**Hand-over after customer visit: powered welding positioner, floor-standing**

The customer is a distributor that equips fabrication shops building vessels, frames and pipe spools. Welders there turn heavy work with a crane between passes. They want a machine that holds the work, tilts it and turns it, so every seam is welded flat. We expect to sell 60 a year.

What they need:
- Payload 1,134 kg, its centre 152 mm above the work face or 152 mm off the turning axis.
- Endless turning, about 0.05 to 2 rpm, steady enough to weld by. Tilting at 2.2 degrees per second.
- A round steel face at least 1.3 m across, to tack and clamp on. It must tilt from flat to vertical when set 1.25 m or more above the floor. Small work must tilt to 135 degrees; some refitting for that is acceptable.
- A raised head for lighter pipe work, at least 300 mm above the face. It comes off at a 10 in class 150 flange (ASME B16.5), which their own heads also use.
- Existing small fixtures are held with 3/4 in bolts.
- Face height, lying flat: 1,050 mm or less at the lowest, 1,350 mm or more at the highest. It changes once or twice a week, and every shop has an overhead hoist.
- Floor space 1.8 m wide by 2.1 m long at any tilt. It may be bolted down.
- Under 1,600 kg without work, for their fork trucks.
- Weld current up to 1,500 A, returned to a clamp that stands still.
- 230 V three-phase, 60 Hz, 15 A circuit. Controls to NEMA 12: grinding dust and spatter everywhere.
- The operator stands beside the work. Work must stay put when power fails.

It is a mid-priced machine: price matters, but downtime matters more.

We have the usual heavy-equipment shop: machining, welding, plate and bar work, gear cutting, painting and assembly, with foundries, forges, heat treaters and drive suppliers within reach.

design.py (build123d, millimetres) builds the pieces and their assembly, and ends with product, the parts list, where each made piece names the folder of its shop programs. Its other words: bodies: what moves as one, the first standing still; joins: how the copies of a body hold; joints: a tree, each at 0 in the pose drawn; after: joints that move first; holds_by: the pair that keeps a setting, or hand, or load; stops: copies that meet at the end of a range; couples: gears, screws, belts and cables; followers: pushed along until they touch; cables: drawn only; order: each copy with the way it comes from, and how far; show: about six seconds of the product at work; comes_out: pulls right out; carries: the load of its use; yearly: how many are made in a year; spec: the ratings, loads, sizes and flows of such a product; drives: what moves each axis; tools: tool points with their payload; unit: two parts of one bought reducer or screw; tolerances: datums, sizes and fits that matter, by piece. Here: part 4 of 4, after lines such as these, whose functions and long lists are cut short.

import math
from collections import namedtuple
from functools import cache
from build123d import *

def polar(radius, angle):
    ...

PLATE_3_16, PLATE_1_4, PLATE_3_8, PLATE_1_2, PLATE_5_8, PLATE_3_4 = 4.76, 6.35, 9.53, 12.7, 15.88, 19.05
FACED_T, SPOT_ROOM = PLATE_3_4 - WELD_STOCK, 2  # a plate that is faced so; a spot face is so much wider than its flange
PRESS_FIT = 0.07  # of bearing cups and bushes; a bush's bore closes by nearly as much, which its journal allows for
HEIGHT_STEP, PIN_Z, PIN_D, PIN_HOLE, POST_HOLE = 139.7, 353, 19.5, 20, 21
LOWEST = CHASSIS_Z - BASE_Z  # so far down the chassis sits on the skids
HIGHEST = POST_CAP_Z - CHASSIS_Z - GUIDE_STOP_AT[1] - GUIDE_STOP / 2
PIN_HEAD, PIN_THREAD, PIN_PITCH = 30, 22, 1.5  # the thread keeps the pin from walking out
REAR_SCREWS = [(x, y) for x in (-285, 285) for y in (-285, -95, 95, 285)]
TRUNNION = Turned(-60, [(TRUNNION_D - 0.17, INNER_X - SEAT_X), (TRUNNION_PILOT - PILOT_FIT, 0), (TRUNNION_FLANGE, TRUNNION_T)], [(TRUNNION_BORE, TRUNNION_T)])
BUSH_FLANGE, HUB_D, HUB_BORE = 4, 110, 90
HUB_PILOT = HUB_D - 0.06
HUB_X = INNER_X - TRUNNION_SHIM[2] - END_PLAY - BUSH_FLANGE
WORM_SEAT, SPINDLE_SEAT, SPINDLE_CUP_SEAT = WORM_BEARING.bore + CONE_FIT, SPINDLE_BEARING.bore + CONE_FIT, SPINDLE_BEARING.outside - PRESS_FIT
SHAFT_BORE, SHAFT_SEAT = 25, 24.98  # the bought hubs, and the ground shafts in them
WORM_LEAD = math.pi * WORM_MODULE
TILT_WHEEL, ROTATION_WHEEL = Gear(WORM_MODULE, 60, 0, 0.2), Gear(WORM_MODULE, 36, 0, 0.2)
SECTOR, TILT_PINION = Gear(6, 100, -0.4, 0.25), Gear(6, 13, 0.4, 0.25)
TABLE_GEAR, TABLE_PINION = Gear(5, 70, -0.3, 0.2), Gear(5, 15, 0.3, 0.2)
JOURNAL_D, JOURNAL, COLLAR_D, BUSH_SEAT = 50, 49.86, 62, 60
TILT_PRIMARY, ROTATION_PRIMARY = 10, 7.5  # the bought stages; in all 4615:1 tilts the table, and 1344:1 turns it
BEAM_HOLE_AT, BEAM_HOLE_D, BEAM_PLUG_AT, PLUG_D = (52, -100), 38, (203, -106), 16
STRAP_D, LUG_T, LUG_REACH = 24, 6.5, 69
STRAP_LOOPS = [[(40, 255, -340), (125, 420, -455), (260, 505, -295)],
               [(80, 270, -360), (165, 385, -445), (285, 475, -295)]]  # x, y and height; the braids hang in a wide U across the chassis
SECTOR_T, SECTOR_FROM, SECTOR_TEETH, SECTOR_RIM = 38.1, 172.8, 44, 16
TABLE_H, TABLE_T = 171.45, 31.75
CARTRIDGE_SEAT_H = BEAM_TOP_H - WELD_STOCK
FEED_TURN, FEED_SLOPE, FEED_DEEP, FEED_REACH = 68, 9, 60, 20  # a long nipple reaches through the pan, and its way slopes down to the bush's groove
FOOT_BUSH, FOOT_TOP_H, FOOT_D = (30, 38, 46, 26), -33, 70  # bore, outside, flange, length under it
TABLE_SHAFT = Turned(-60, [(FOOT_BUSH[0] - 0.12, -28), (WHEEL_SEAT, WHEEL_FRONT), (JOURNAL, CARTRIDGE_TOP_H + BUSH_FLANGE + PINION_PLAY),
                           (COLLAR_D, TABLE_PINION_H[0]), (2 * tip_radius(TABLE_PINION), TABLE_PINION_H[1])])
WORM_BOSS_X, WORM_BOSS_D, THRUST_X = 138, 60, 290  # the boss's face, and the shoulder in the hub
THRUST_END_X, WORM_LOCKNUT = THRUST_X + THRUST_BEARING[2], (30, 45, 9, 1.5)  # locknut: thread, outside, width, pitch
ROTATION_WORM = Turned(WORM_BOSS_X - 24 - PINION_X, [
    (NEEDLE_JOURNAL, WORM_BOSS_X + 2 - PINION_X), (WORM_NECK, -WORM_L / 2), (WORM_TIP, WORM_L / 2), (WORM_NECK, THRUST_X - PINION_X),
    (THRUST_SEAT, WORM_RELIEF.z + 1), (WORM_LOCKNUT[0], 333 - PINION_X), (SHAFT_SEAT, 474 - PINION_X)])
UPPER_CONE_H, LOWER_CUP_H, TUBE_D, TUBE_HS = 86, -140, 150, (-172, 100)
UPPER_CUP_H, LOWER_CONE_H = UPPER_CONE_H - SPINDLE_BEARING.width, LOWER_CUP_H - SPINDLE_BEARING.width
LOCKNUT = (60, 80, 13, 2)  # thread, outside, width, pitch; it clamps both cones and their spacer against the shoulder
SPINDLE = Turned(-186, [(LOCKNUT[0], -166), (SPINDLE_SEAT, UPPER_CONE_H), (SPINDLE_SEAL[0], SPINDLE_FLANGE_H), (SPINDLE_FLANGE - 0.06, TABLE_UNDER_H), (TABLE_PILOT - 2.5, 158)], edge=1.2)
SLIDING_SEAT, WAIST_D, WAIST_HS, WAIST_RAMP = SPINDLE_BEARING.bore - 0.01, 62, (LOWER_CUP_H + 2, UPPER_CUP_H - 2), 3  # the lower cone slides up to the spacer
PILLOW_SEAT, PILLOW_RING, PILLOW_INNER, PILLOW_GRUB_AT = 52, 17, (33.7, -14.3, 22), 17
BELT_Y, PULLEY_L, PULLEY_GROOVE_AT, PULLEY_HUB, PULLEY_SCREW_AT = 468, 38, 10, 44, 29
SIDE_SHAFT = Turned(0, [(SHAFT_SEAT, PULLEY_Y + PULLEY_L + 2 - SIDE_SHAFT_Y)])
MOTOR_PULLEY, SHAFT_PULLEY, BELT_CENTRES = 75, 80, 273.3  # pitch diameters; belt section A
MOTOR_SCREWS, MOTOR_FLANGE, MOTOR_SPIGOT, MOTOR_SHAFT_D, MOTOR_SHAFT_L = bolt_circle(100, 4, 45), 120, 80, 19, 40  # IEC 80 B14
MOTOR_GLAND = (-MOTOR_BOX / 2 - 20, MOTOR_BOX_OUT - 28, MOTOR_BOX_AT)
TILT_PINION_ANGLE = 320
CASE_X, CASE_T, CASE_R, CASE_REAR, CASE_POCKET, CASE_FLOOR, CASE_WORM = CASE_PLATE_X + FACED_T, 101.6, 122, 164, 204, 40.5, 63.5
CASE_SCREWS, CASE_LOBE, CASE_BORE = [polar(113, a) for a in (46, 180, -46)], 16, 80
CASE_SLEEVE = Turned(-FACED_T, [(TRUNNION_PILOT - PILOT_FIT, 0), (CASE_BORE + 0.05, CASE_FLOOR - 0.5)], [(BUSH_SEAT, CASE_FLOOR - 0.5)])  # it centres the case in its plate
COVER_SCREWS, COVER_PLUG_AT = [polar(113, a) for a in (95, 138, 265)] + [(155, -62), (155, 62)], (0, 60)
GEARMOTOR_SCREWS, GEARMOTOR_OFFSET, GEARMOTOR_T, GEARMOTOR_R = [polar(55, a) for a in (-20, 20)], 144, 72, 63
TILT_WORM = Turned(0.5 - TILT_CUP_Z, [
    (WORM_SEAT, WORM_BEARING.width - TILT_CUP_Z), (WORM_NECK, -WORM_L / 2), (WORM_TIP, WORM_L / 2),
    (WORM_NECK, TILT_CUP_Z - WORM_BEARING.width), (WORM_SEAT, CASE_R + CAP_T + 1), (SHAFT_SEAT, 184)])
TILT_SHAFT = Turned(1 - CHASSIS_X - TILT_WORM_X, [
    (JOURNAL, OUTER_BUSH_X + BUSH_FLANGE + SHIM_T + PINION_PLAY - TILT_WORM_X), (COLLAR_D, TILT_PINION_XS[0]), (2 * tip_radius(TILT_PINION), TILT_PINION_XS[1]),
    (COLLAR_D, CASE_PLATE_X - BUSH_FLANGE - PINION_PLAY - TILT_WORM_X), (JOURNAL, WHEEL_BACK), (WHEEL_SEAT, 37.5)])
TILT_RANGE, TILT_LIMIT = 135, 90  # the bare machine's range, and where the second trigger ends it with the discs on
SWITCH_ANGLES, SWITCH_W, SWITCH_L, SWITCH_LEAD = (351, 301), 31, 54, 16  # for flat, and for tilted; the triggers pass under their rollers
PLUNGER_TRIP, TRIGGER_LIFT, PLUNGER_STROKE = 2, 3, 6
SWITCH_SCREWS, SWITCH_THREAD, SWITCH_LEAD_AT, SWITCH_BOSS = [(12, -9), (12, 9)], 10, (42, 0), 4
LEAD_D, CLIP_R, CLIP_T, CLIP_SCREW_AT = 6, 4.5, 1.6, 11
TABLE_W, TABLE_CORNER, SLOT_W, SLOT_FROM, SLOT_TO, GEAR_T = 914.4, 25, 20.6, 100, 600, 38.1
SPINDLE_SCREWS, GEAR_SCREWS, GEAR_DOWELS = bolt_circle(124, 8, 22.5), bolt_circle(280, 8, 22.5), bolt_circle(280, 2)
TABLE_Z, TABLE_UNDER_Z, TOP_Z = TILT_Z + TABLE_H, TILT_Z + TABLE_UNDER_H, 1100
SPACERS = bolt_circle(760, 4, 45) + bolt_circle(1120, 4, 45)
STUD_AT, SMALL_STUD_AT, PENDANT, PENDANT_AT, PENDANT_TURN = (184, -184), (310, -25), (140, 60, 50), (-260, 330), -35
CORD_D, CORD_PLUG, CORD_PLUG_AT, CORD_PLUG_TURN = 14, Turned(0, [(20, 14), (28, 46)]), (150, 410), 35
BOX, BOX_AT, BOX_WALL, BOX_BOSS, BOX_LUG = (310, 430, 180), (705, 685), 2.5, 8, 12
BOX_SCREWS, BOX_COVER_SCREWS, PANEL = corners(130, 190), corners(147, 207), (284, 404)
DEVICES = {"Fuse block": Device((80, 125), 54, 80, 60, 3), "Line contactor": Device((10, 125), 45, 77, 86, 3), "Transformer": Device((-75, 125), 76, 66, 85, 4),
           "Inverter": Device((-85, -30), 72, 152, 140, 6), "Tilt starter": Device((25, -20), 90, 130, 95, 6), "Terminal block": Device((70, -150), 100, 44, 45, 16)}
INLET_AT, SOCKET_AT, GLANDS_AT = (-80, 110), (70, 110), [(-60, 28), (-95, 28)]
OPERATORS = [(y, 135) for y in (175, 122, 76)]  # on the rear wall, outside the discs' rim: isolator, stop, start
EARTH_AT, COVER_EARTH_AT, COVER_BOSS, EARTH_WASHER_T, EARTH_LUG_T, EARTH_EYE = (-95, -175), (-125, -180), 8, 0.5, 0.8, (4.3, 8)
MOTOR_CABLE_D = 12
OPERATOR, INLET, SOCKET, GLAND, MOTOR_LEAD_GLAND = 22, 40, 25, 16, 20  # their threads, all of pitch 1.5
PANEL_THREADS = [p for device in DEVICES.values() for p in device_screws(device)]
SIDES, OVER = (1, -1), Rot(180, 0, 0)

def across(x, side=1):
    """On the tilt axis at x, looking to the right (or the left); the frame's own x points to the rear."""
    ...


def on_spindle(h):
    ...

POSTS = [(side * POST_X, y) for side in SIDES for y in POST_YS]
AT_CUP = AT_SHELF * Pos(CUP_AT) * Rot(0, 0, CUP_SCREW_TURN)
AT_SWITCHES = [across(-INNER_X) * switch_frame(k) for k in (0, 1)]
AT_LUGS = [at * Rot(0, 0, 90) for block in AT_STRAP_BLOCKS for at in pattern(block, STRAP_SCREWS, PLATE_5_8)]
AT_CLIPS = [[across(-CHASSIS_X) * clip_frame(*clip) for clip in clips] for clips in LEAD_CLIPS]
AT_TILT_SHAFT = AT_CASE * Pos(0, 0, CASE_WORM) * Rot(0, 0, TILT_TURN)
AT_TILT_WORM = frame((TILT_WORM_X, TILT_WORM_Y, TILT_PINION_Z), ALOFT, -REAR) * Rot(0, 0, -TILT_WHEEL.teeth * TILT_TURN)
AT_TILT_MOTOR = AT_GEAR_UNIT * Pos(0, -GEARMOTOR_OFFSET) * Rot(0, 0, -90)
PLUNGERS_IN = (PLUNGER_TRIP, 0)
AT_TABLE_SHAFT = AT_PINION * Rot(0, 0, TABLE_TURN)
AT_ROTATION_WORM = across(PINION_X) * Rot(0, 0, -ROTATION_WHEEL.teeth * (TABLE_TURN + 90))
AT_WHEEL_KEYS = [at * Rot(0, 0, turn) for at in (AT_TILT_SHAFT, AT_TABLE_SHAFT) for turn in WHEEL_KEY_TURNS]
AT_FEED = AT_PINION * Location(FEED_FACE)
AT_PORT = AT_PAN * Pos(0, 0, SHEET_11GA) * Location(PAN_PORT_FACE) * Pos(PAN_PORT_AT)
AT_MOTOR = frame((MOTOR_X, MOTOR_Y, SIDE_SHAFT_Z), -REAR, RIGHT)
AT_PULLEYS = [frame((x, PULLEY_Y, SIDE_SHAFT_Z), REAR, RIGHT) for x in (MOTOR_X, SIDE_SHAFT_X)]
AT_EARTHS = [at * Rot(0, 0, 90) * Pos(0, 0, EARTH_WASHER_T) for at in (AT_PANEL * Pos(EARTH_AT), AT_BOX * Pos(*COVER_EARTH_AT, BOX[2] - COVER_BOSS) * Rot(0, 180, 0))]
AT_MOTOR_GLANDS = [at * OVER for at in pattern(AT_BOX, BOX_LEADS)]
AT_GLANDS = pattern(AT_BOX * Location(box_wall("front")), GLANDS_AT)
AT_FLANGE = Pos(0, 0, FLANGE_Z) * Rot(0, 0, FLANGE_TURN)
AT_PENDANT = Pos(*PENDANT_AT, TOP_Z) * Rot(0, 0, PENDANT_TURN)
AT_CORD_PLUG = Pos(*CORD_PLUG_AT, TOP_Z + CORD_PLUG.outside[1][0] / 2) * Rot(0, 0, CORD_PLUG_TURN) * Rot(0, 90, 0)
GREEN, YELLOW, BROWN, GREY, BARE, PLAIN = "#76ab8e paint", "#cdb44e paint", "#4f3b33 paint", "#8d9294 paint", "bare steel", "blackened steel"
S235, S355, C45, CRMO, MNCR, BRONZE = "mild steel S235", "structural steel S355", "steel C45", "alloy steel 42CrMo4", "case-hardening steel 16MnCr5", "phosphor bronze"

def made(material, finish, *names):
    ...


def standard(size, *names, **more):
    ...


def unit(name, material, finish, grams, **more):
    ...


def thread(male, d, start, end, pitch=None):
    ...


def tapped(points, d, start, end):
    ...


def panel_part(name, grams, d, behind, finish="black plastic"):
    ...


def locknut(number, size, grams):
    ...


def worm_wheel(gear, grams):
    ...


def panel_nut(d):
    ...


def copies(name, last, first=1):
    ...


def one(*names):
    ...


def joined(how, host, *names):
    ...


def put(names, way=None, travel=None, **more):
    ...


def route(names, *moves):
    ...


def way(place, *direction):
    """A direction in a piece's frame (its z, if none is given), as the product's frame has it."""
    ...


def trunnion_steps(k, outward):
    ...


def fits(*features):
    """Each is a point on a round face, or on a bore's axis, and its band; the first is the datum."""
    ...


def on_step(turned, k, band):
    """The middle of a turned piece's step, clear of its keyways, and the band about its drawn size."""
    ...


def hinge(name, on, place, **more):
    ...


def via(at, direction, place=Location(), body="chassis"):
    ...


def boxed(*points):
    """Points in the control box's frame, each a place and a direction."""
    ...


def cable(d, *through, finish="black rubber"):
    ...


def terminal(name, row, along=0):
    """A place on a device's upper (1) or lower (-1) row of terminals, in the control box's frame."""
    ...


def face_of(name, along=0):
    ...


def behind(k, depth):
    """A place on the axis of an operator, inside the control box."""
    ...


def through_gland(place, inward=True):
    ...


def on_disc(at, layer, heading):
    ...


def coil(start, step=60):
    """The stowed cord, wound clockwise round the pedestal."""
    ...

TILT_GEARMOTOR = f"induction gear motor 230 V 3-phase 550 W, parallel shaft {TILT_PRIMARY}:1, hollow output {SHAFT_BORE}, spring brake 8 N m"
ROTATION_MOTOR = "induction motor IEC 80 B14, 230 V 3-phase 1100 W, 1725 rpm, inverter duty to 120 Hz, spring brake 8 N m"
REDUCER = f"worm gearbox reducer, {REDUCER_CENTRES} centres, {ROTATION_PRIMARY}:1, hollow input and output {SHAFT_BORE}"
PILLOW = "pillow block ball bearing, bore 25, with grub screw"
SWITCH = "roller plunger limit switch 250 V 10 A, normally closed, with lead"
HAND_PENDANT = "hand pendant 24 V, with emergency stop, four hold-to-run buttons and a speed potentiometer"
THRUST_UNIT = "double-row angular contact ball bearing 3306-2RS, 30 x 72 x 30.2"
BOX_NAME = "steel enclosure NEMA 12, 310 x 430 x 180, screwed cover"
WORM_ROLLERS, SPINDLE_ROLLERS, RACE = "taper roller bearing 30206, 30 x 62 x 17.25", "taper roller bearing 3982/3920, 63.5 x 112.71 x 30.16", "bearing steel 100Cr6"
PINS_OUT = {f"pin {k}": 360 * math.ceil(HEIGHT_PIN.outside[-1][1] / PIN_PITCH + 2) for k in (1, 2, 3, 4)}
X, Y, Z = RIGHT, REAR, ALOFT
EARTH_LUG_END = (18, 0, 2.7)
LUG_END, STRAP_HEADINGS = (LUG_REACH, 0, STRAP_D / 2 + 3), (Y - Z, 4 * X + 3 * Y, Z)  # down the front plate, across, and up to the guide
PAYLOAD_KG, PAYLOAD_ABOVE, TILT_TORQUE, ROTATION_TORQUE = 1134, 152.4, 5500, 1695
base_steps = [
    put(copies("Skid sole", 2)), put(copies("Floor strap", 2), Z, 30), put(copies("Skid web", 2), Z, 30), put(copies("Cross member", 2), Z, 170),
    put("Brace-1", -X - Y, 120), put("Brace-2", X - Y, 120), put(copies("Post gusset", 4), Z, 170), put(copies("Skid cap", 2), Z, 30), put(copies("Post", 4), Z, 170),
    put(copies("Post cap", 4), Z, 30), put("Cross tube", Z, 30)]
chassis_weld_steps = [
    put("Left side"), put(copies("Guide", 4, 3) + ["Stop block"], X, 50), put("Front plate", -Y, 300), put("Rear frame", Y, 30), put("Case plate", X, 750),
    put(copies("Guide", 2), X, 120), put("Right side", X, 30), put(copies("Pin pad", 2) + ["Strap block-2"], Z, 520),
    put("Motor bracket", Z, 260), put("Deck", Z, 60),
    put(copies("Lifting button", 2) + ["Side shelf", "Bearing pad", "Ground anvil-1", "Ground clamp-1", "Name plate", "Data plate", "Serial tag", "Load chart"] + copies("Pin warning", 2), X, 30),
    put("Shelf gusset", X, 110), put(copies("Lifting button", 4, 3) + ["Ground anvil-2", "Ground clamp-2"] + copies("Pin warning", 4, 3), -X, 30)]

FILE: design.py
# On the bench. Each press fit is made with the far end of its shaft standing on the press's table.
gearbox_steps = [
    put("Tilt case"), {"group": "sleeve", "steps": [put("Case sleeve"), put("Pinion bush-1", -X, 50)]}, put("@sleeve", -X, 60), put("Tilt pinion", -X, 140),
    *[route(f"Wheel key-{k}", 8 * way(AT_WHEEL_KEYS[k - 1], 1, 0, 0), 90 * X) for k in (1, 2)], put("Tilt wheel", X, 90), put("Wheel circlip-1", X, 40),
    {"group": "tilt worm", "steps": [put("Tilt worm"), put("Worm bearing cone-2", -Z, 30)]}, put("@tilt worm", -Z, 330, lead=WORM_LEAD, at=list(AT_TILT_WORM.position)),
    put(["Worm bearing cup-1", "Worm bearing cone-1"], Z, 110), put("Worm bearing cup-2", -Z, 50), put("Worm shim", -Z, 40), put("Lower cap", -Z, 30), put(copies("Bearing cap screw", 8, 5), -Z, 40),
    {"group": "upper cap", "steps": [put("Upper cap"), put("Cap seal", Z, 20)]}, put("@upper cap", Z, 90), put(copies("Bearing cap screw", 4), Z, 80),
    put("Case cover", X, 40), put(copies("Case cover screw", len(COVER_SCREWS)) + ["Filler plug-1"], X, 40)]

tilt_drive_steps = [
    {"group": "tilt gearbox", "steps": gearbox_steps}, route("@tilt gearbox", 130 * X, 480 * Z - 480 * Y), route(copies("Case screw", len(CASE_SCREWS)), 130 * X, 480 * Z - 480 * Y),
    {"group": "tilt cartridge", "steps": [put("Tilt cartridge"), put("Pinion bush-2", X, 50), put("Grease nipple-1", -X, 20)]},
    put("Pinion shim", -X, 70), put("@tilt cartridge", -X, 70), put(copies("Tilt cartridge screw", 4), -X, 40),
    route("Shaft key-1", 8 * way(AT_TILT_WORM, 1, 0, 0), 60 * Z, -550 * Y),
    route(["Tilt gear unit", "Tilt gear unit output", "Tilt motor", "Tilt brake", "Tilt motor cowl"], 50 * Z, 60 * X, 650 * Y),
    route(copies("Gear unit screw", 2), -45 * Z, 30 * Y, -450 * Z),
    *[route([f"Limit switch-{k}", f"Plunger-{k}"], 25 * X, 300 * Z - 300 * Y) for k in (1, 2)],
    put(copies("Switch screw", 4) + copies("Grommet", 2) + copies("Lead clip", 4), -X, 60), put(copies("Lead clip screw", 4), -X, 60)]

motor_steps = [
    route(["Rotation motor", "Rotation brake", "Rotation motor cowl", "Rotation motor shaft"], 50 * Y, -40 * Z, 420 * Y),
    route(copies("Motor washer", 4), -620 * Y), route(copies("Motor screw, thread lock", 4), -620 * Y),
    {"group": "motor pulley", "steps": [put("Motor pulley"), put("Pulley screw, thread lock-1", -X, 50)]}, put("@motor pulley", -Y, 620)]

beam_steps = [
    put("Beam shell"), {"group": "bulkhead", "steps": [put("Bulkhead"), put("Worm boss", X, 40)]}, put("@bulkhead", Z, 220),
    put("End plate", -X, 30), put("Hub-2", -X, 120), put("Drum wall-1", X, 30), put("Hub-1", X, 120), put("Drum band", X, 80), put("Drum wall-2", X, 30),
    put("Foot boss", Z, 240), put("Beam top", Z, 30), put("Spindle tube", Z, 280), put("Strap block-1", Y, 40),
    put("Trunnion bush-1", X, 60), put("Trunnion bush-2", -X, 60), put("Filler plug-2", -Y, 90), put("Filler plug-3", Z, 60),
    {"group": "sector", "steps": [put("Sector"), put(copies("Stop pin", 2), -X, 50)]}, put("@sector", -X, 100), put(copies("Sector dowel", 2), -X, 110), put(copies("Sector screw", 6), -X, 110),
    put(copies("Trigger", 2), -X, 60), put(copies("Trigger screw", 2), -X, 80), put("Needle bearing", X, 300), put("Foot bush", Z, 180),
    {"group": "table pinion", "steps": [
        put("Table pinion"), {"group": "table cartridge", "steps": [put("Table cartridge"), put("Pinion bush-3", Z, 50)]}, put("@table cartridge", -Z, 160),
        *[put(f"Wheel key-{k}", way(AT_WHEEL_KEYS[k - 1], 1, 0, 0), 100) for k in (3, 4)], put("Rotation wheel", -Z, 100), put("Wheel circlip-2", -Z, 50)]},
    put("@table pinion", Z, 180), put(copies("Table cartridge screw, thread lock", 4), Z, 90),
    {"group": "gear pan", "steps": [put("Gear pan floor"), put("Gear pan wall", Z, 20)]}, put("@gear pan", Z, 80), put(copies("Gear pan screw, thread lock", 3), Z, 80),
    put("Long nipple", way(AT_FEED), 120), put("Port plug", way(AT_PORT), 20), put("Spindle bearing cup-1", Z, 100), put("Spindle seal", Z, 70),
    {"group": "spindle", "steps": [put("Spindle"), put("Spindle bearing cone-1", -Z, 290)]}, put("@spindle", Z, 340),
    put("Cone spacer", -Z, 260), put(["Spindle bearing cup-2", "Spindle bearing cone-2"], -Z, 180), put("Locknut", -Z, 150), put("Spindle cap", -Z, 150),
    put(copies("Spindle cap screw", 4) + ["Grease nipple-2"], -Z, 150),
    put(copies("Strap lug", 2), Y, 150), put(copies("Strap screw, thread lock", 2), Y, 160)]

rotation_drive_steps = [
    {"group": "rotation worm", "steps": [put("Rotation worm"), put(["Thrust bearing outer ring", "Thrust bearing inner ring"], X, 200), put("Worm locknut", X, 170)]},
    put("@rotation worm", X, 410, lead=WORM_LEAD, at=list(AT_ROTATION_WORM.position)), put("Hub shim", X, 220), put("Bore circlip", X, 220),
    *trunnion_steps(1, X), put("Shaft key-4", way(AT_ROTATION_WORM, 1, 0, 0), 30),
    put(["Reducer", "Reducer input", "Reducer output"], X, 110), put(copies("Reducer screw", 4), X, 120),
    {"group": "side shaft", "steps": [put("Side shaft"), put("Shaft key-2", X, 20)]}, route("@side shaft", 60 * Y, 100 * X),
    route(["Pillow block", "Pillow block outer ring", "Pillow block inner ring"], 130 * Y, 120 * X),
    put(copies("Pillow block washer", 2), X, 120), put(copies("Pillow block bolt", 2) + ["Pillow block grub screw", "Shaft key-3"], X, 120),
    {"group": "shaft pulley", "steps": [put("Shaft pulley"), put("Pulley screw, thread lock-2", -X, 50)]}, route("@shaft pulley", 45 * Y, 120 * X),
    put("Belt", in_place="wound"), put("Belt guard", X, 140), put(copies("Guard screw", 2), X, 150),
    route("Belt cover", -47 * Y, -620 * Z), route(copies("Belt cover screw", 2), -70 * Y, -620 * Z)]

control_steps = [
    {"group": "control box", "steps": [put("Control box"), put(copies("Power gland", 2), X, 20), put(copies("Power gland nut", 2), -X, 190)]},
    put("@control box", -X, 90), put("Mounting panel", -X, 190), put(copies("Box screw", 4), -X, 200),
    put(list(DEVICES), -X, 190), put(copies("Device screw", len(PANEL_THREADS)), -X, 190),
    put("Earth lock washer", -X, 190), put("Earth lug", -X, 190), put("Earth screw", -X, 190),
    put(["Supply inlet", "Pendant socket"], -Z, 50), put(copies("Gland", 2), -Y, 30),
    route(["Inlet nut", "Socket nut"], 32 * Z, -130 * X), route(copies("Gland nut", 2), 12 * Y, -190 * X),
    put(["Isolator", "Stop button", "Start button"], Y, 70), route(copies("Switch nut", len(OPERATORS)), -60 * Y, -80 * X),
    {"group": "box cover", "steps": [put("Box cover"), put("Earth lock washer-2", X, 40), put("Earth lug-2", X, 40), put("Earth screw-2", X, 40)]},
    put("@box cover", -X, 70), put(copies("Box cover screw", 4), -X, 40)]

fitting_steps = [
    route(copies("Strap lug", 4, 3), -40 * X, -250 * Z, 650 * Y), route(copies("Strap screw, thread lock", 4, 3), -50 * X, -250 * Z, 650 * Y),
    put(["Long shelf screw", "Short shelf screw"], Z, 40), put("Cup", Z, 20), put("Cup screw, thread lock", -Z, 40), put("Cup clamp screw", way(AT_CUP, 1, 0, 0), 50),
    route(copies("Ground screw", 2), 30 * (Y + Z), 160 * X), route(copies("Ground screw", 4, 3), 30 * (Y + Z), -220 * X)]

closing_steps = [
    put(copies("Height pin", 2), X, 150), put(copies("Height pin", 4, 3), -X, 150),
    *[route(copies("Guide stop screw, thread lock", last, last - 1), -side * 100 * X, 620 * Y) for side, last in zip(SIDES, (2, 4))],
    route("Rear cover", 2 * Y, -35 * Z, 40 * Y), put(copies("Rear cover screw", len(REAR_SCREWS)), Y, 30)]

table_steps = [
    put("Table gear"), put("Table", Z, 30), put(copies("Gear dowel", 2), Z, 70), put(copies("Gear screw", len(GEAR_SCREWS)), Z, 70),
    {"group": "top disc", "steps": [
        put("Top disc half-1"), put("Top disc half-2", -Y, 30), put(copies("Spacer", len(SPACERS)) + ["Rim band"], -Z, 30), put("Rim ring", -Z, 60),
        put(["Lower stub", "Rim lug", "Disc nut", "Small disc nut"] + copies("Strip", 2), Z, 30), put("Pipe flange-1", Z, 60)]},
    put("@top disc", Z, 50),
    {"group": "lower disc", "steps": [put("Lower disc half-1"), put("Lower disc half-2", -Y, 30)]}, put("@lower disc", -Z, 60),
    put(copies("Disc washer", len(SPACERS)), -Z, 50), put(copies("Disc bolt", len(SPACERS)), -Z, 110)]

head_steps = [put("Pipe flange-2"), put("Upper stub", Z, 60), put("Head plate", Z, 30), put(copies("Rib", 4), Z, 30)]


def flange_steps(name, lift, first=1):
    """Twelve copies round the pipe, under the head plate: each half of the ring comes in from its own side."""
    return [route(copies(name, start + 5, start), lift * Z, 300 * way(AT_FLANGE, *polar(1, turn), 0)) for start, turn in ((first, 75), (first + 6, 255))]


def placed(*steps):
    """Every copy that these steps put."""
    return [name for step in steps for name in (placed(*step["steps"]) if "group" in step else step["put"]) if name[0] != "@"]


turning = {
    "table": placed(*table_steps, *head_steps) + one("Spindle", "Cone spacer", "Locknut", "Pendant", "Pendant stop", "Pendant plug") + copies("Spindle bearing cone", 2)
    + copies("Spindle screw", len(SPINDLE_SCREWS)) + copies("Flange bolt", 12) + copies("Flange washer", 24) + copies("Flange nut", 12),
    "table pinion": one("Table pinion", "Rotation wheel", "Wheel key-3", "Wheel key-4", "Wheel circlip-2"),
    "rotation worm": one("Rotation worm", "Shaft key-4", "Reducer output", "Thrust bearing inner ring", "Worm locknut"),
    "side shaft": one("Side shaft", "Shaft key-2", "Shaft key-3", "Reducer input", "Pillow block inner ring", "Pillow block grub screw", "Shaft pulley", "Pulley screw, thread lock-2"),
    "rotation motor": one("Rotation motor shaft", "Motor pulley", "Pulley screw, thread lock-1"),
    "tilt pinion": one("Tilt pinion", "Tilt wheel", "Wheel key-1", "Wheel key-2", "Wheel circlip-1"),
    "tilt worm": one("Tilt worm", "Shaft key-1", "Tilt gear unit output", "Worm bearing cone-1", "Worm bearing cone-2"),
    **{f"plunger {k}": [f"Plunger-{k}"] for k in (1, 2)},
    **{f"pin {k}": [f"Height pin-{k}"] for k in (1, 2, 3, 4)}}
moving = [name for names in turning.values() for name in names]
on_beam = [name for name in placed(*beam_steps) + one("Thrust bearing outer ring", "Hub shim", "Bore circlip") if name not in moving]
chassis_steps = [
    *chassis_weld_steps, *tilt_drive_steps, *motor_steps, {"group": "beam", "steps": beam_steps},
    put("@beam", (0, *polar(1, TILT_PINION_ANGLE - 180)), 450), route(copies("Trunnion shim", 2), 200 * Z), *trunnion_steps(2, -X),
    *rotation_drive_steps, *control_steps, *fitting_steps]

product = {
    "name": "HD25 welding positioner",
    "yearly": 60,
    "pieces": {
        **made(S235, GREEN, "Skid sole", "Skid web", "Skid cap", "Floor strap", "Cross member", "Brace", "Post", "Post gusset", "Right side", "Left side", "Guide", "Front plate", "Deck",
               "Rear frame", "Rear cover", "Motor bracket", "Lifting button", "Side shelf", "Ground anvil", "Ground clamp", "Name plate", "Bearing pad", "Belt guard",
               "Belt cover", "Pin pad", "Strap block", "Tilt case", "Case cover", "Case plate", "Stop block", "Post cap", "Shelf gusset"),
        **made(S235, YELLOW, "Beam shell", "Beam top", "End plate", "Drum wall", "Drum band", "Bulkhead", "Gear pan floor", "Gear pan wall", "Spindle cap", "Lower disc half"),
        **made(S355, YELLOW, "Hub", "Worm boss", "Foot boss", "Spindle tube"),
        **made(S355, "bright steel", "Cone spacer"),
        **made(S235, BROWN, "Cross tube", "Lower stub", "Upper stub", "Rib", "Rim lug"),
        **made(S235, BARE, "Table", "Top disc half", "Spacer", "Rim band", "Rim ring", "Head plate", "Strip", "Cup"),
        **made(C45, "blackened steel", "Trunnion", "Upper cap", "Lower cap", "Tilt cartridge", "Table cartridge", "Trigger", "Case sleeve"),
        **made(C45, GREEN, "Side shaft"),
        **made(CRMO, YELLOW, "Sector"),
        **made(CRMO, "bright steel", "Tilt pinion", "Table pinion", "Table gear", "Spindle"),
        **made(CRMO, BARE, "Height pin"),
        **made(MNCR, "ground steel", "Tilt worm", "Rotation worm"),
        **made(BRONZE, "bronze", "Trunnion bush", "Pinion bush"),
        **made("aluminium 5052-H32", "aluminium", "Data plate", "Serial tag", "Load chart", "Pin warning"),
        **made(S235, "zinc steel", "Mounting panel"),
        **standard("ISO4762 M4x10", "Device screw"), **standard("ISO4762 M5x10", "Lead clip screw", "Short shelf screw"), **standard("ISO4762 M5x20", "Switch screw"),
        **standard("ISO4762 M4x6", "Earth screw"), **standard("ISO4762 M6x20", "Motor screw, thread lock"), **standard("ISO4762 M6x30", "Spindle cap screw"),
        **standard("ISO4762 M8x20", "Case cover screw", "Bearing cap screw"), **standard("ISO4762 M8x25", "Box screw"),
        **standard("ISO4762 M5x25", "Long shelf screw"), **standard("ISO4762 M8x12", "Guide stop screw, thread lock"), **standard("ISO4762 M10x120", "Case screw"),
        **standard("ISO4762 M8x30", "Gear unit screw"), **standard("ISO4762 M8x70", "Reducer screw"),
        **standard("ISO4762 M10x16", "Trunnion screw, thread lock"), **standard("ISO4762 M8x16", "Cup screw, thread lock"),
        **standard("ISO4762 M10x25", "Tilt cartridge screw", "Table cartridge screw, thread lock", "Trigger screw"),
        **standard("ISO4762 M16x40", "Spindle screw", "Gear screw"), **standard("ISO4762 M16x55", "Sector screw"),
        **standard("ISO7380 M6x10", "Rear cover screw", "Guard screw", "Belt cover screw", "Gear pan screw, thread lock", "Box cover screw"),
        **standard("ISO4026 M6x10", "Pulley screw, thread lock"), **standard("ISO4026 M6x6", "Pillow block grub screw", "Grease way plug, thread lock"),
        **standard("ISO4017 M12x20", "Strap screw, thread lock"), **standard("ISO4017 M10x35", "Ground screw"),
        **standard("ISO4017 M12x20", "Cup clamp screw"), **standard("ISO4017 M12x40", "Pillow block bolt"),
        **standard("ISO4017 M16x70", "Disc bolt"), **standard("ISO4017 M20x90", "Flange bolt", finish=PLAIN),
        **standard("ISO4032 M8", "Small disc nut", finish=PLAIN), **standard("ISO4032 M12", "Disc nut", finish=PLAIN), **standard("ISO4032 M20", "Flange nut", finish=PLAIN),
        **standard("ISO7089 M6", "Motor washer"), **standard("ISO7089 M12", "Pillow block washer"),
        **standard("ISO7089 M20", "Flange washer", finish=PLAIN),
        **standard("ISO2338 16x40", "Sector dowel", "Gear dowel"),
        "Stop pin": unit("hardened dowel pin 20 m6 x 70, steel, ISO 8734", "hardened steel, 60 HRC", "ground steel", 172),
        "Disc washer": unit("large washer ISO 7093 M16, 17 x 50 x 3", "steel", "zinc steel", 41),
        "Tilt wheel": worm_wheel(TILT_WHEEL, 7800), "Rotation wheel": worm_wheel(ROTATION_WHEEL, 2850),
        "Wheel key": unit("parallel key DIN6885 A 14 x 9 x 50", C45, "bright steel", 47),
        "Shaft key": unit("parallel key DIN6885 A 8 x 7 x 32", C45, "bright steel", 13),
        "Wheel circlip": unit("shaft circlip DIN 471 45 x 1.75", "spring steel", "blackened steel", 8, flexible=True),
        "Bore circlip": unit("bore circlip DIN 472 72 x 2.5", "spring steel", "blackened steel", 18, flexible=True),
        **{name: unit("shim ring DIN 988 50 x 62 x 1", "spring steel", "bright steel", 8) for name in ("Worm shim", "Pinion shim")},
        "Trunnion shim": unit("shim ring DIN 988 80 x 100 x 2", "spring steel", "bright steel", 44),
        "Hub shim": unit("shim ring DIN 988 56 x 72 x 1", "spring steel", "bright steel", 12),
        "Thrust bearing outer ring": unit(THRUST_UNIT, RACE, "ground steel", 310), "Thrust bearing inner ring": unit(THRUST_UNIT, RACE, "ground steel", 220),
        "Needle bearing": unit("drawn cup needle bearing HK3020, 30 x 37 x 20", RACE, "bright steel", 39),
        "Worm bearing cup": unit(WORM_ROLLERS, RACE, "ground steel", 76), "Worm bearing cone": unit(WORM_ROLLERS, RACE, "ground steel", 154),
        "Spindle bearing cup": unit(SPINDLE_ROLLERS, RACE, "ground steel", 450), "Spindle bearing cone": unit(SPINDLE_ROLLERS, RACE, "ground steel", 780),
        "Foot bush": unit("flanged bronze bush ISO 4379 F 30 x 38 x 30", BRONZE, "bronze", 135),
        "Locknut": locknut(12, LOCKNUT, 180), "Worm locknut": locknut(6, WORM_LOCKNUT, 50),
        "Cap seal": unit("rotary shaft seal 30 x 47 x 7, type A", "rubber NBR", "black rubber", 14),
        "Spindle seal": unit("rotary shaft seal 110 x 130 x 12, type A", "rubber NBR", "black rubber", 80),
        "Port plug": unit("push-in blind grommet, hole 20", "rubber NBR", "black rubber", 3),
        "Long nipple": unit("straight grease fitting M6, extended by 20", "steel", "zinc steel", 7, threads=[thread(True, 6, (0, 0, -FEED_REACH), (0, 0, -FEED_REACH - 5.5))]),
        **{name: unit("straight grease fitting M6", "steel", "zinc steel", 3, threads=[thread(True, 6, (0, 0, 0), (0, 0, -5.5))]) for name in ("Grease nipple", "Trunnion nipple")},
        "Filler plug": unit("screw plug DIN908 M16x1.5 with bonded seal", "steel", "zinc steel", 22, threads=[thread(True, PLUG_D, (0, 0, 0), (0, 0, -12), 1.5)]),
        "Pipe flange": unit("socket-weld pipe flange ASME B16.5, 10 in, class 150", S235, "#55504c paint", 17400),
        "Pillow block": unit(PILLOW, "cast iron", GREEN, 610), "Pillow block outer ring": unit(PILLOW, RACE, "bright steel", 105),
        "Pillow block inner ring": unit(PILLOW, RACE, "bright steel", 86, threads=[thread(False, 6, (SHAFT_BORE / 2, 0, PILLOW_GRUB_AT), (PILLOW_INNER[0] / 2, 0, PILLOW_GRUB_AT))]),
        **{name: unit(f"V-belt pulley A, one groove, {pitch} pitch diameter, bore {bore}", "cast iron", "blackened steel", grams,
                      threads=[thread(False, 6, (-bore / 2, 0, PULLEY_SCREW_AT), (-PULLEY_HUB / 2, 0, PULLEY_SCREW_AT))])
           for name, pitch, bore, grams in (("Motor pulley", MOTOR_PULLEY, MOTOR_SHAFT_D, 700), ("Shaft pulley", SHAFT_PULLEY, SHAFT_BORE, 720))},
        "Belt": unit("cogged V-belt, section AX, pitch length 790", "rubber CR", "black rubber", 90, flexible=True),
        "Reducer": unit(REDUCER, "cast iron", "#3d3a35 paint", 5200), "Reducer input": unit(REDUCER, MNCR, "bright steel", 800), "Reducer output": unit(REDUCER, BRONZE, "bronze", 1300),
        "Rotation motor": unit(ROTATION_MOTOR, "aluminium, copper and steel", GREY, 11000, threads=tapped(MOTOR_SCREWS, 6, 0, -14)),
        "Rotation brake": unit(ROTATION_MOTOR, "steel", "blackened steel", 1500),
        "Rotation motor cowl": unit(ROTATION_MOTOR, "steel", GREY, 550), "Rotation motor shaft": unit(ROTATION_MOTOR, C45, "bright steel", 1000),
        "Tilt gear unit": unit(TILT_GEARMOTOR, "cast iron", GREY, 9000, threads=tapped(GEARMOTOR_SCREWS, 8, 0, 18)),
        "Tilt gear unit output": unit(TILT_GEARMOTOR, MNCR, "bright steel", 1300), "Tilt motor": unit(TILT_GEARMOTOR, "aluminium, copper and steel", GREY, 9000),
        "Tilt brake": unit(TILT_GEARMOTOR, "steel", "blackened steel", 1500), "Tilt motor cowl": unit(TILT_GEARMOTOR, "steel", GREY, 550),
        "Limit switch": unit(SWITCH, "zinc", GREY, 160, threads=tapped(SWITCH_SCREWS, 5, 0, SWITCH_THREAD)), "Plunger": unit(SWITCH, "stainless steel 304", "bright steel", 6),
        "Strap lug": unit("crimped cable lug M12, 240 mm2", "copper", "copper", 170),
        "Earth lug": unit("crimped ring terminal M4, 2.5 mm2", "copper", "tin", 1),
        "Earth lock washer": unit("serrated lock washer DIN 6798 A 4.3", "spring steel", "zinc steel", 0.15),
        "Control box": unit(BOX_NAME, "steel", GREY, 6700, threads=tapped(BOX_COVER_SCREWS, 6, BOX[2], BOX[2] - 6)),
        "Box cover": unit(BOX_NAME, "steel", GREY, 2700, threads=tapped([COVER_EARTH_AT], 4, -COVER_BOSS, 0)),
        "Grommet": unit("push-in cable grommet, hole 16, cable 6", "rubber EPDM", "black rubber", 2), "Lead clip": unit("cushioned P-clip 6, M5", "steel", "zinc steel", 4),
        "Fuse block": unit("fuse block, 3 poles, with fuses 600 V 15 A", "PA6", "white plastic", 200),
        "Line contactor": unit("contactor, 3 poles and holding contact, 230 V 12 A, coil 24 V", "PA6", "dark grey plastic", 330),
        "Transformer": unit("control transformer 230 V to 24 V, 63 VA, fused", "steel and copper", "dark grey paint", 1400),
        "Inverter": unit("motor drive, vector inverter 230 V 1100 W 6 A, with brake relay", "PC-ABS and aluminium", "dark grey plastic", 1200),
        "Tilt starter": unit("reversing starter 230 V 9 A with overload, jam and phase-sequence relay and brake rectifier, coils 24 V", "PA6", "dark grey plastic", 950),
        "Terminal block": unit("terminal block, 16 poles with earth, 600 V 20 A", "PA6", "grey plastic", 190),
        "Isolator": panel_part("rotary isolator switch, 3 poles, 230 V 20 A", 130, OPERATOR, 20),
        "Stop button": panel_part("emergency stop button, latching, normally closed, 24 V 6 A", 70, OPERATOR, 20, "red plastic"),
        "Start button": panel_part("push button, normally open, 24 V 6 A", 40, OPERATOR, 20, "green plastic"),
        "Supply inlet": panel_part("keyed circular power inlet, 3 poles and earth, 400 V 20 A", 120, INLET, 20),
        "Pendant socket": panel_part("circular socket, 12 poles, 24 V 5 A", 40, SOCKET, 20),
        "Gland": panel_part("cable gland M16 x 1.5", 12, GLAND, 9), "Power gland": panel_part("cable gland M20 x 1.5", 20, MOTOR_LEAD_GLAND, 9),
        "Switch nut": panel_nut(OPERATOR), "Inlet nut": panel_nut(INLET), "Socket nut": panel_nut(SOCKET), "Gland nut": panel_nut(GLAND),
        "Power gland nut": panel_nut(MOTOR_LEAD_GLAND),
        "Pendant": unit(HAND_PENDANT, "aluminium", "#6b6862 paint", 600), "Pendant stop": unit(HAND_PENDANT, "PA6", "red plastic", 25),
        "Pendant plug": unit("keyed circular plug, 12 poles, 24 V 5 A", "PA6 with brass contacts", "black plastic", 35),
    },
    "bodies": {"base": placed(*base_steps), "chassis": [name for name in placed(*chassis_steps, *closing_steps) if name not in moving + on_beam], "beam": on_beam, **turning},
    "joins": [
        *[pair for k in (1, 2) for pair in joined("weld", f"Skid web-{k}", f"Skid sole-{k}", f"Skid cap-{k}", f"Brace-{k}", *copies("Cross member", 2))
          + joined("weld", f"Floor strap-{k}", f"Skid sole-{k}", *copies("Post", 2 * k, 2 * k - 1))],
        *[pair for k in (1, 2, 3, 4) for pair in joined("weld", f"Post gusset-{k}", f"Post-{k}", f"Skid web-{(k + 1) // 2}") + joined("weld", f"Post-{k}", f"Post cap-{k}")],
        *joined("weld", "Cross member-1", *copies("Brace", 2), "Post-1", "Post-3"), *joined("weld", "Cross member-2", "Post-2", "Post-4"),
        *joined("weld", "Cross tube", *copies("Skid cap", 2)),
        *joined("weld", "Right side", "Guide-1", "Guide-2", "Front plate", "Rear frame", "Deck", "Motor bracket", "Side shelf", "Bearing pad", "Ground anvil-1", "Ground clamp-1"),
        *joined("weld", "Right side", "Name plate", *copies("Lifting button", 2)), *joined("weld", "Shelf gusset", "Right side", "Side shelf"),
        *joined("weld", "Left side", "Guide-3", "Guide-4", "Front plate", "Rear frame", "Deck", *copies("Lifting button", 4, 3), "Stop block", "Ground anvil-2", "Ground clamp-2"),
        *joined("weld", "Deck", "Rear frame", "Motor bracket"), *joined("weld", "Front plate", "Guide-1", "Guide-3", "Case plate"), *joined("weld", "Case plate", "Guide-3"),
        *joined("weld", "Guide-1", "Strap block-2"), *joined("weld", "Guide-2", "Pin pad-1"), *joined("weld", "Guide-4", "Pin pad-2"),
        *joined("glue", "Right side", "Data plate", "Serial tag", "Load chart", *copies("Pin warning", 2)), *joined("glue", "Left side", *copies("Pin warning", 4, 3)),
        *joined("weld", "Beam shell", "Beam top", "End plate", "Drum wall-1", "Bulkhead", "Foot boss", "Spindle tube", "Strap block-1"),
        *joined("weld", "Bulkhead", "Worm boss", "Beam top"),
        *joined("weld", "Beam top", "End plate", *copies("Drum wall", 2), "Spindle tube"), *joined("weld", "Drum band", *copies("Drum wall", 2)),
        *joined("weld", "Hub-1", *copies("Drum wall", 2)), *joined("weld", "Hub-2", "End plate"), *joined("weld", "Gear pan floor", "Gear pan wall"),
        *joined("weld", "Lower disc half-1", "Lower disc half-2"), *joined("weld", "Rim band", "Rim ring"),
        *joined("weld", "Top disc half-1", "Top disc half-2", "Rim band", "Lower stub", "Strip-1", *[f"Spacer-{k + 1}" for k, (_, y) in enumerate(SPACERS) if y > 0]),
        *joined("weld", "Top disc half-2", "Rim band", "Lower stub", "Strip-2", "Rim lug", "Disc nut", "Small disc nut", *[f"Spacer-{k + 1}" for k, (_, y) in enumerate(SPACERS) if y < 0]),
        *joined("weld", "Lower stub", "Pipe flange-1"), *joined("weld", "Upper stub", "Pipe flange-2"), *joined("weld", "Head plate", "Upper stub", *copies("Rib", 4)),
        *joined("press", "Hub-1", "Trunnion bush-1"), *joined("press", "Hub-2", "Trunnion bush-2"), *joined("press", "Foot boss", "Foot bush"),
        *joined("press", "Case sleeve", "Tilt case", "Pinion bush-1"), *joined("press", "Tilt cartridge", "Pinion bush-2"), *joined("press", "Table cartridge", "Pinion bush-3"),
        *joined("press", "Upper cap", "Cap seal"), *joined("press", "Spindle tube", "Spindle seal", *copies("Spindle bearing cup", 2)), *joined("press", "Worm boss", "Needle bearing"),
        *joined("press", "Spindle", "Spindle bearing cone-1"), *joined("press", "Tilt worm", *copies("Worm bearing cone", 2)), *joined("press", "Rotation worm", "Thrust bearing inner ring"),
        *joined("press", "Tilt pinion", "Tilt wheel"), *joined("press", "Table pinion", "Rotation wheel"), *joined("press", "Sector", *copies("Stop pin", 2)),
        *[pair for host in ("End plate", "Sector") for pair in joined("press", host, *copies("Sector dowel", 2))],
        *[pair for host in ("Table gear", "Table") for pair in joined("press", host, *copies("Gear dowel", 2))],
        *joined("press", "Left side", *copies("Grommet", 2)), *joined("press", "Gear pan wall", "Port plug"),  # rubber, pushed in by hand
        *joined("rests", "Top disc half-1", "Pendant", "Pendant plug")],
    "joints": [
        # A hoist sets the height, and the pins hold it only at the posts' four holes and on the skids, where the rear pins go into the pads
        {"name": "height", "type": "slide", "on": "base", "moves": "chassis", "at": [*POSTS[0], PIN_Z], "axis": list(Z), "range": [-LOWEST, HIGHEST],
         "after": PINS_OUT, "holds_by": ["Height pin-1", "Post-1"]},
        *[{"name": name, "type": "screw", "pitch": PIN_PITCH, "on": "chassis", "moves": name, "at": [x, y, PIN_Z], "axis": [math.copysign(1, x), 0, 0], "range": [0, out], "comes_out": True}
          for (name, out), (x, y) in zip(PINS_OUT.items(), POSTS)],
        # The range is the bare machine's at the three upper heights; below them, a corner of its table meets the cross tube just past 93 degrees.
        # At the height drawn, the added discs would meet the cross tube at 92.4,
        # so the second trigger is fitted to end the tilt at 90; before the chassis is set on the skids, it goes into the hole for 70.
        hinge("tilt", "chassis", across(0), moves="beam", range=[0, TILT_RANGE]),
        hinge("rotation", "beam", on_spindle(TABLE_H), moves="table"),
        hinge("tilt pinion", "chassis", AT_TILT_SHAFT), hinge("tilt worm", "chassis", AT_TILT_WORM),
        hinge("table pinion", "beam", AT_TABLE_SHAFT), hinge("rotation worm", "beam", AT_ROTATION_WORM),
        hinge("side shaft", "chassis", AT_PULLEYS[1]), hinge("rotation motor", "chassis", AT_PULLEYS[0]),
        *[{"name": f"plunger {k + 1}", "type": "slide", "on": "chassis", "moves": f"plunger {k + 1}", "at": list((at * Pos(0, 0, SWITCH_W / 2)).position), "axis": list(way(at, -1, 0, 0)),
           "range": [PLUNGERS_IN[k] - PLUNGER_STROKE, PLUNGERS_IN[k]]} for k, at in enumerate(AT_SWITCHES)]],
    "stops": [{"joint": "height", "at": -LOWEST, "between": ["Right side-1", "Skid cap-1"]},
              {"joint": "height", "at": HIGHEST, "between": ["Guide stop screw, thread lock-1", "Post cap-1"]}],
    "couples": [
        {"follows": "tilt pinion", "drive": "tilt", "ratio": -SECTOR.teeth / TILT_PINION.teeth, "between": ["Tilt pinion-1", "Sector-1"]},
        {"follows": "tilt worm", "drive": "tilt pinion", "ratio": -TILT_WHEEL.teeth, "between": ["Tilt worm-1", "Tilt wheel-1"]},
        {"follows": "table pinion", "drive": "rotation", "ratio": -TABLE_GEAR.teeth / TABLE_PINION.teeth, "between": ["Table pinion-1", "Table gear-1"]},
        {"follows": "rotation worm", "drive": "table pinion", "ratio": -ROTATION_WHEEL.teeth, "between": ["Rotation worm-1", "Rotation wheel-1"]},
        {"follows": "side shaft", "drive": "rotation worm", "ratio": ROTATION_PRIMARY, "between": ["Reducer input-1", "Reducer output-1"], "unit": True},
        {"follows": "rotation motor", "drive": "side shaft", "between": ["Motor pulley-1", "Shaft pulley-1"], "belt": "Belt-1"}],
    "followers": [{"joint": f"plunger {k}", "between": [f"Plunger-{k}", f"Trigger-{k}"], "toward": 1} for k in (1, 2)],
    "drives": [
        {"joint": "tilt", "by": ["Tilt gear unit-1", "Tilt gear unit output-1"], "rated": TILT_TORQUE, "peak": 7200, "speed": 2.2, "brake": True},
        {"joint": "rotation", "by": ["Rotation motor-1", "Rotation motor shaft-1"], "rated": ROTATION_TORQUE, "peak": 2500, "speed": 12, "brake": True, "with": "tilt"}],
    # The payload is rated with the base anchored.
    "tools": [{"on": "Top disc half-1", "at": [0, 0, TOP_Z + PAYLOAD_ABOVE], "payload_kg": PAYLOAD_KG}],
    # Power rail: 230 V three-phase, 10 A, from the inlet through isolator, 15 A fuses and line contactor.
    #   The earth core goes to its own stud on the panel, and on to the cover and, in their cables, to both motors and the pendant.
    #   Rotation motor, 4.4 A, and its brake: from the inverter (2 to 93 Hz) and its brake relay, by a screened 7 x 1.5 mm2 cable. It has no encoder.
    #   Tilt motor, 2.6 A, and its brake: from the reversing starter and its rectifier, by a 7 x 1.5 mm2 cable. The starter refuses a reversed phase order.
    # Control rail: 24 V AC, 2.6 A, from the transformer to the terminals.
    #   Stop buttons: the pendant's and the box's lie in series with the line contactor's coil, so either cuts both drives and lets both brakes close.
    #   Start button: across the contactor's holding contact, so nothing restarts by itself.
    #   Tilt buttons on the pendant: to the starter's coils, each through its direction's limit switch, which a 2 x 0.75 mm2 lead joins to the terminals.
    # Signal rail: the inverter's own 24 V DC and 10 V, to the pendant's two turn buttons and its potentiometer, and back to the inverter's inputs.
    #   The braids are about 970 and 930 long between their lugs, so their loop stays open through the whole tilt.
    "cables": [
        cable(8, *boxed(((INLET_AT[0], -185, INLET_AT[1]), Y), ((-15, -130, 128), X + Y), ((-5, 0, 128), Y), ((-25, 135, 130), Y - X / 2), (behind(0, 55), -X))),
        cable(4, *boxed(((INLET_AT[0] - 12, -185, INLET_AT[1]), Y), ((EARTH_AT[0], -138, 60), -Z)), via(EARTH_LUG_END, -X, AT_EARTHS[0]), finish="green plastic"),
        cable(4, via(EARTH_LUG_END, X, AT_EARTHS[1]), *boxed(((-138, -60, 165), Y), ((-138, 0, 120), -Z), ((-138, -60, 70), -Y), ((-112, -135, 45), X - Z)),
              via(EARTH_LUG_END, -X, AT_EARTHS[0]), finish="green plastic"),
        cable(6, *boxed(((-125, OPERATORS[0][0] + OPERATOR / 2, 135), Y), ((-70, 204, 128), X), ((95, 195, 110), X - Y / 2), ((130, 120, 80), -Y), ((112, 60, 48), -X), (terminal("Fuse block", -1, 10), Y))),
        cable(6, *boxed((terminal("Fuse block", 1, -10), Y), ((40, 195, 47), -X), (terminal("Line contactor", 1), -Y))),
        cable(4, *boxed((terminal("Fuse block", 1, 15), Y), ((10, 203, 70), -X), (terminal("Transformer", 1), -Y))),
        cable(6, *boxed((terminal("Line contactor", -1, 10), -Y), (terminal("Tilt starter", 1), -Y))),
        cable(6, *boxed((terminal("Line contactor", -1, -15), -Y), ((-35, 66, 68), -X), (terminal("Inverter", 1, 18), -Y))),
        cable(4, *boxed((face_of("Terminal block", 20), Z), ((90, -60, 135), Y), ((20, 100, 152), Y - X), (behind(1, 47), -X))),
        cable(4, *boxed(((-132, OPERATORS[1][0] - OPERATOR / 2, 135), -Y), ((-132, OPERATORS[2][0] + OPERATOR / 2, 135), -Y))),
        cable(4, *boxed((behind(2, 30), X), ((-35, 88, 116), X + Y), (face_of("Line contactor"), -Z))),
        cable(4, *boxed((terminal("Transformer", -1, 30), -Y), ((-34, 40, 30), -Y), ((-34, -70, 30), -Y), ((0, -110, 30), X), (terminal("Terminal block", 1, -38), -Y))),
        cable(5, *boxed((terminal("Terminal block", 1, -20), Y), (terminal("Tilt starter", -1, 30), Y))),
        cable(5, *boxed((face_of("Terminal block", -35), Z), ((0, -125, 105), -X), (terminal("Inverter", -1, 28), Y))),
        cable(8, *boxed(((SOCKET_AT[0], -193, SOCKET_AT[1]), Y), (face_of("Terminal block", -5), -Z))),
        cable(MOTOR_CABLE_D, *boxed((terminal("Inverter", -1), -Y), ((-60, -156, 62), X - Z)), *through_gland(AT_MOTOR_GLANDS[0], False),
              via((-250, 720, 700), Z), via((-100, 620, 905), X), via(MOTOR_GLAND, X, AT_MOTOR)),
        cable(MOTOR_CABLE_D, *boxed((terminal("Tilt starter", -1, -25), -Y), ((-4, -145, 50), -Y - Z)), *through_gland(AT_MOTOR_GLANDS[1], False),
              via((-290, 660, 690), Z - Y / 2), via((-245, 540, 720), -Y), via((-186, 482, 685), X - Y), via(MOTOR_GLAND, X, AT_TILT_MOTOR)),
        *[cable(LEAD_D, *[via((*SWITCH_LEAD_AT, -z), -Z, switch) for z in (SWITCH_BOSS, PLATE_1_2 + 4)], *[via((0, 0, CLIP_R), X, clip) for clip in clips],
                *through_gland(gland), *boxed((terminal("Terminal block", 1, along), -Y)))
          for switch, clips, gland, along in zip(AT_SWITCHES, AT_CLIPS, AT_GLANDS, (25, 40))],
        *[cable(STRAP_D, via(LUG_END, X, on_beam_lug, "beam"), *[via(at, heading, on_spindle(0)) for at, heading in zip(loop, STRAP_HEADINGS)], via(LUG_END, -X, on_guide_lug))
          for on_beam_lug, loop, on_guide_lug in zip(AT_LUGS[:2], STRAP_LOOPS, AT_LUGS[:1:-1])],

        cable(CORD_D, via((-PENDANT[0] / 2 - 18, 0, PENDANT[2] / 2), -X, AT_PENDANT, "table"), on_disc((-470, 475), 0.5, 130), on_disc((-440, 565), 0.5, 5),
              on_disc((-230, 475), 0, -35), *coil(55), on_disc(polar(160, -35), 3.9, -125), on_disc(polar(165, -125), 4.2, 145), on_disc(polar(200, 140), 3.6, 60),
              on_disc((10, 320), 1.2, 35), via((0, 0, 0), Z, AT_CORD_PLUG, "table"), finish="#77756d rubber")],
    # Both worm cases are packed with grease, and their covers and caps bedded on liquid gasket; neither is drawn
    "order": [
        *base_steps, {"group": "chassis", "steps": chassis_steps}, put("@chassis", Z, 560), *closing_steps,
        {"group": "table", "steps": table_steps}, put("@table", Z, 100), put(copies("Spindle screw", len(SPINDLE_SCREWS)), Z, 290),
        {"group": "head", "steps": head_steps}, put("@head", Z, 30), *flange_steps("Flange washer", 30), *flange_steps("Flange bolt", 100),
        *flange_steps("Flange washer", -40, 13), *flange_steps("Flange nut", -40),
        put(["Pendant", "Pendant stop", "Pendant plug"], Z, 30)],
    "show": [
        {"move": {"rotation": 180}, "seconds": 1.5}, {"move": {"tilt": 45}, "seconds": 1}, {"move": {"rotation": 360}, "seconds": 1.5, "steady": True},
        {"move": {"tilt": 75}, "seconds": 0.8}, {"move": {"tilt": 0}, "seconds": 1.5}],
    "carries": [{"on": copies("Top disc half", 2), "newtons": round(PAYLOAD_KG * 9.81)}],
    "tolerances": {
        "Spindle tube": fits(((0, 0, LOWER_CUP_H - 10), "H6"), ((0, 0, UPPER_CUP_H + 10), "H6")),
        "Hub": fits(((0, 0, -20), "JS7"), ((0, 0, THRUST_X - HUB_X + 10), "H7"), ((HUB_PILOT / 2, 0, -50), "js8")),
        "Worm boss": fits(((0, 0, -10), "JS7")), "Foot boss": fits(((0, 0, FOOT_TOP_H - 10), "JS7")),
        "Tilt case": fits(((0, 0, CASE_FLOOR / 2), "JS7")), "Tilt cartridge": fits(((0, 0, -20), "JS7")), "Table cartridge": fits(((0, 0, CARTRIDGE_SEAT_H - 10), "JS7")),
        "Case sleeve": fits(((0, 0, 0), "JS7"), on_step(CASE_SLEEVE, 0, "js8"), on_step(CASE_SLEEVE, 1, "js6")),
        "Case plate": fits(((0, 0, FACED_T / 2), "H7")), "Sector": fits(((0, 0, SECTOR_T / 2), "H7")), "Table gear": fits(((0, 0, GEAR_T / 2), "H7")),
        "Trunnion": fits(on_step(TRUNNION, 0, "js8"), on_step(TRUNNION, 1, "js8")),
        "Tilt pinion": fits(on_step(TILT_SHAFT, 0, "js6"), on_step(TILT_SHAFT, 4, "js6"), on_step(TILT_SHAFT, 5, "js6")),
        "Table pinion": fits(on_step(TABLE_SHAFT, 2, "js6"), on_step(TABLE_SHAFT, 0, "js6"), on_step(TABLE_SHAFT, 1, "js6")),
        "Tilt worm": fits(on_step(TILT_WORM, 0, "js6"), on_step(TILT_WORM, 4, "js6"), on_step(TILT_WORM, 5, "js6")),
        "Rotation worm": fits(on_step(ROTATION_WORM, 4, "js5"), on_step(ROTATION_WORM, 0, "js6"), on_step(ROTATION_WORM, 6, "js6")),
        "Side shaft": fits(on_step(SIDE_SHAFT, 0, "js6")),
        "Spindle": fits(((0, SPINDLE_SEAT / 2, UPPER_CUP_H + 10), "js6"), ((0, SLIDING_SEAT / 2, LOWER_CUP_H - 10), "js6"), on_step(SPINDLE, 3, "js8")),
        "Trunnion bush": fits((((HUB_BORE + PRESS_FIT) / 2, 0, -20), "js6"), ((0, 0, -20), "H7")),
        "Pinion bush": fits((((BUSH_SEAT + PRESS_FIT) / 2, 0, -20), "js6"), ((0, 0, -20), "H7")),
        # The table is reamed through the gear's ground holes, and the end plate through the sector's
        "together": [["Table", "Table gear"], ["End plate", "Sector"]]},
    "spec": {"grams": 1400000,
             "volts": 230, "watts": 1650,  # at the two motors' shafts
             "loads": [{"joint": "tilt", "newton_metres": TILT_TORQUE}, {"joint": "rotation", "newton_metres": ROTATION_TORQUE}]},
}
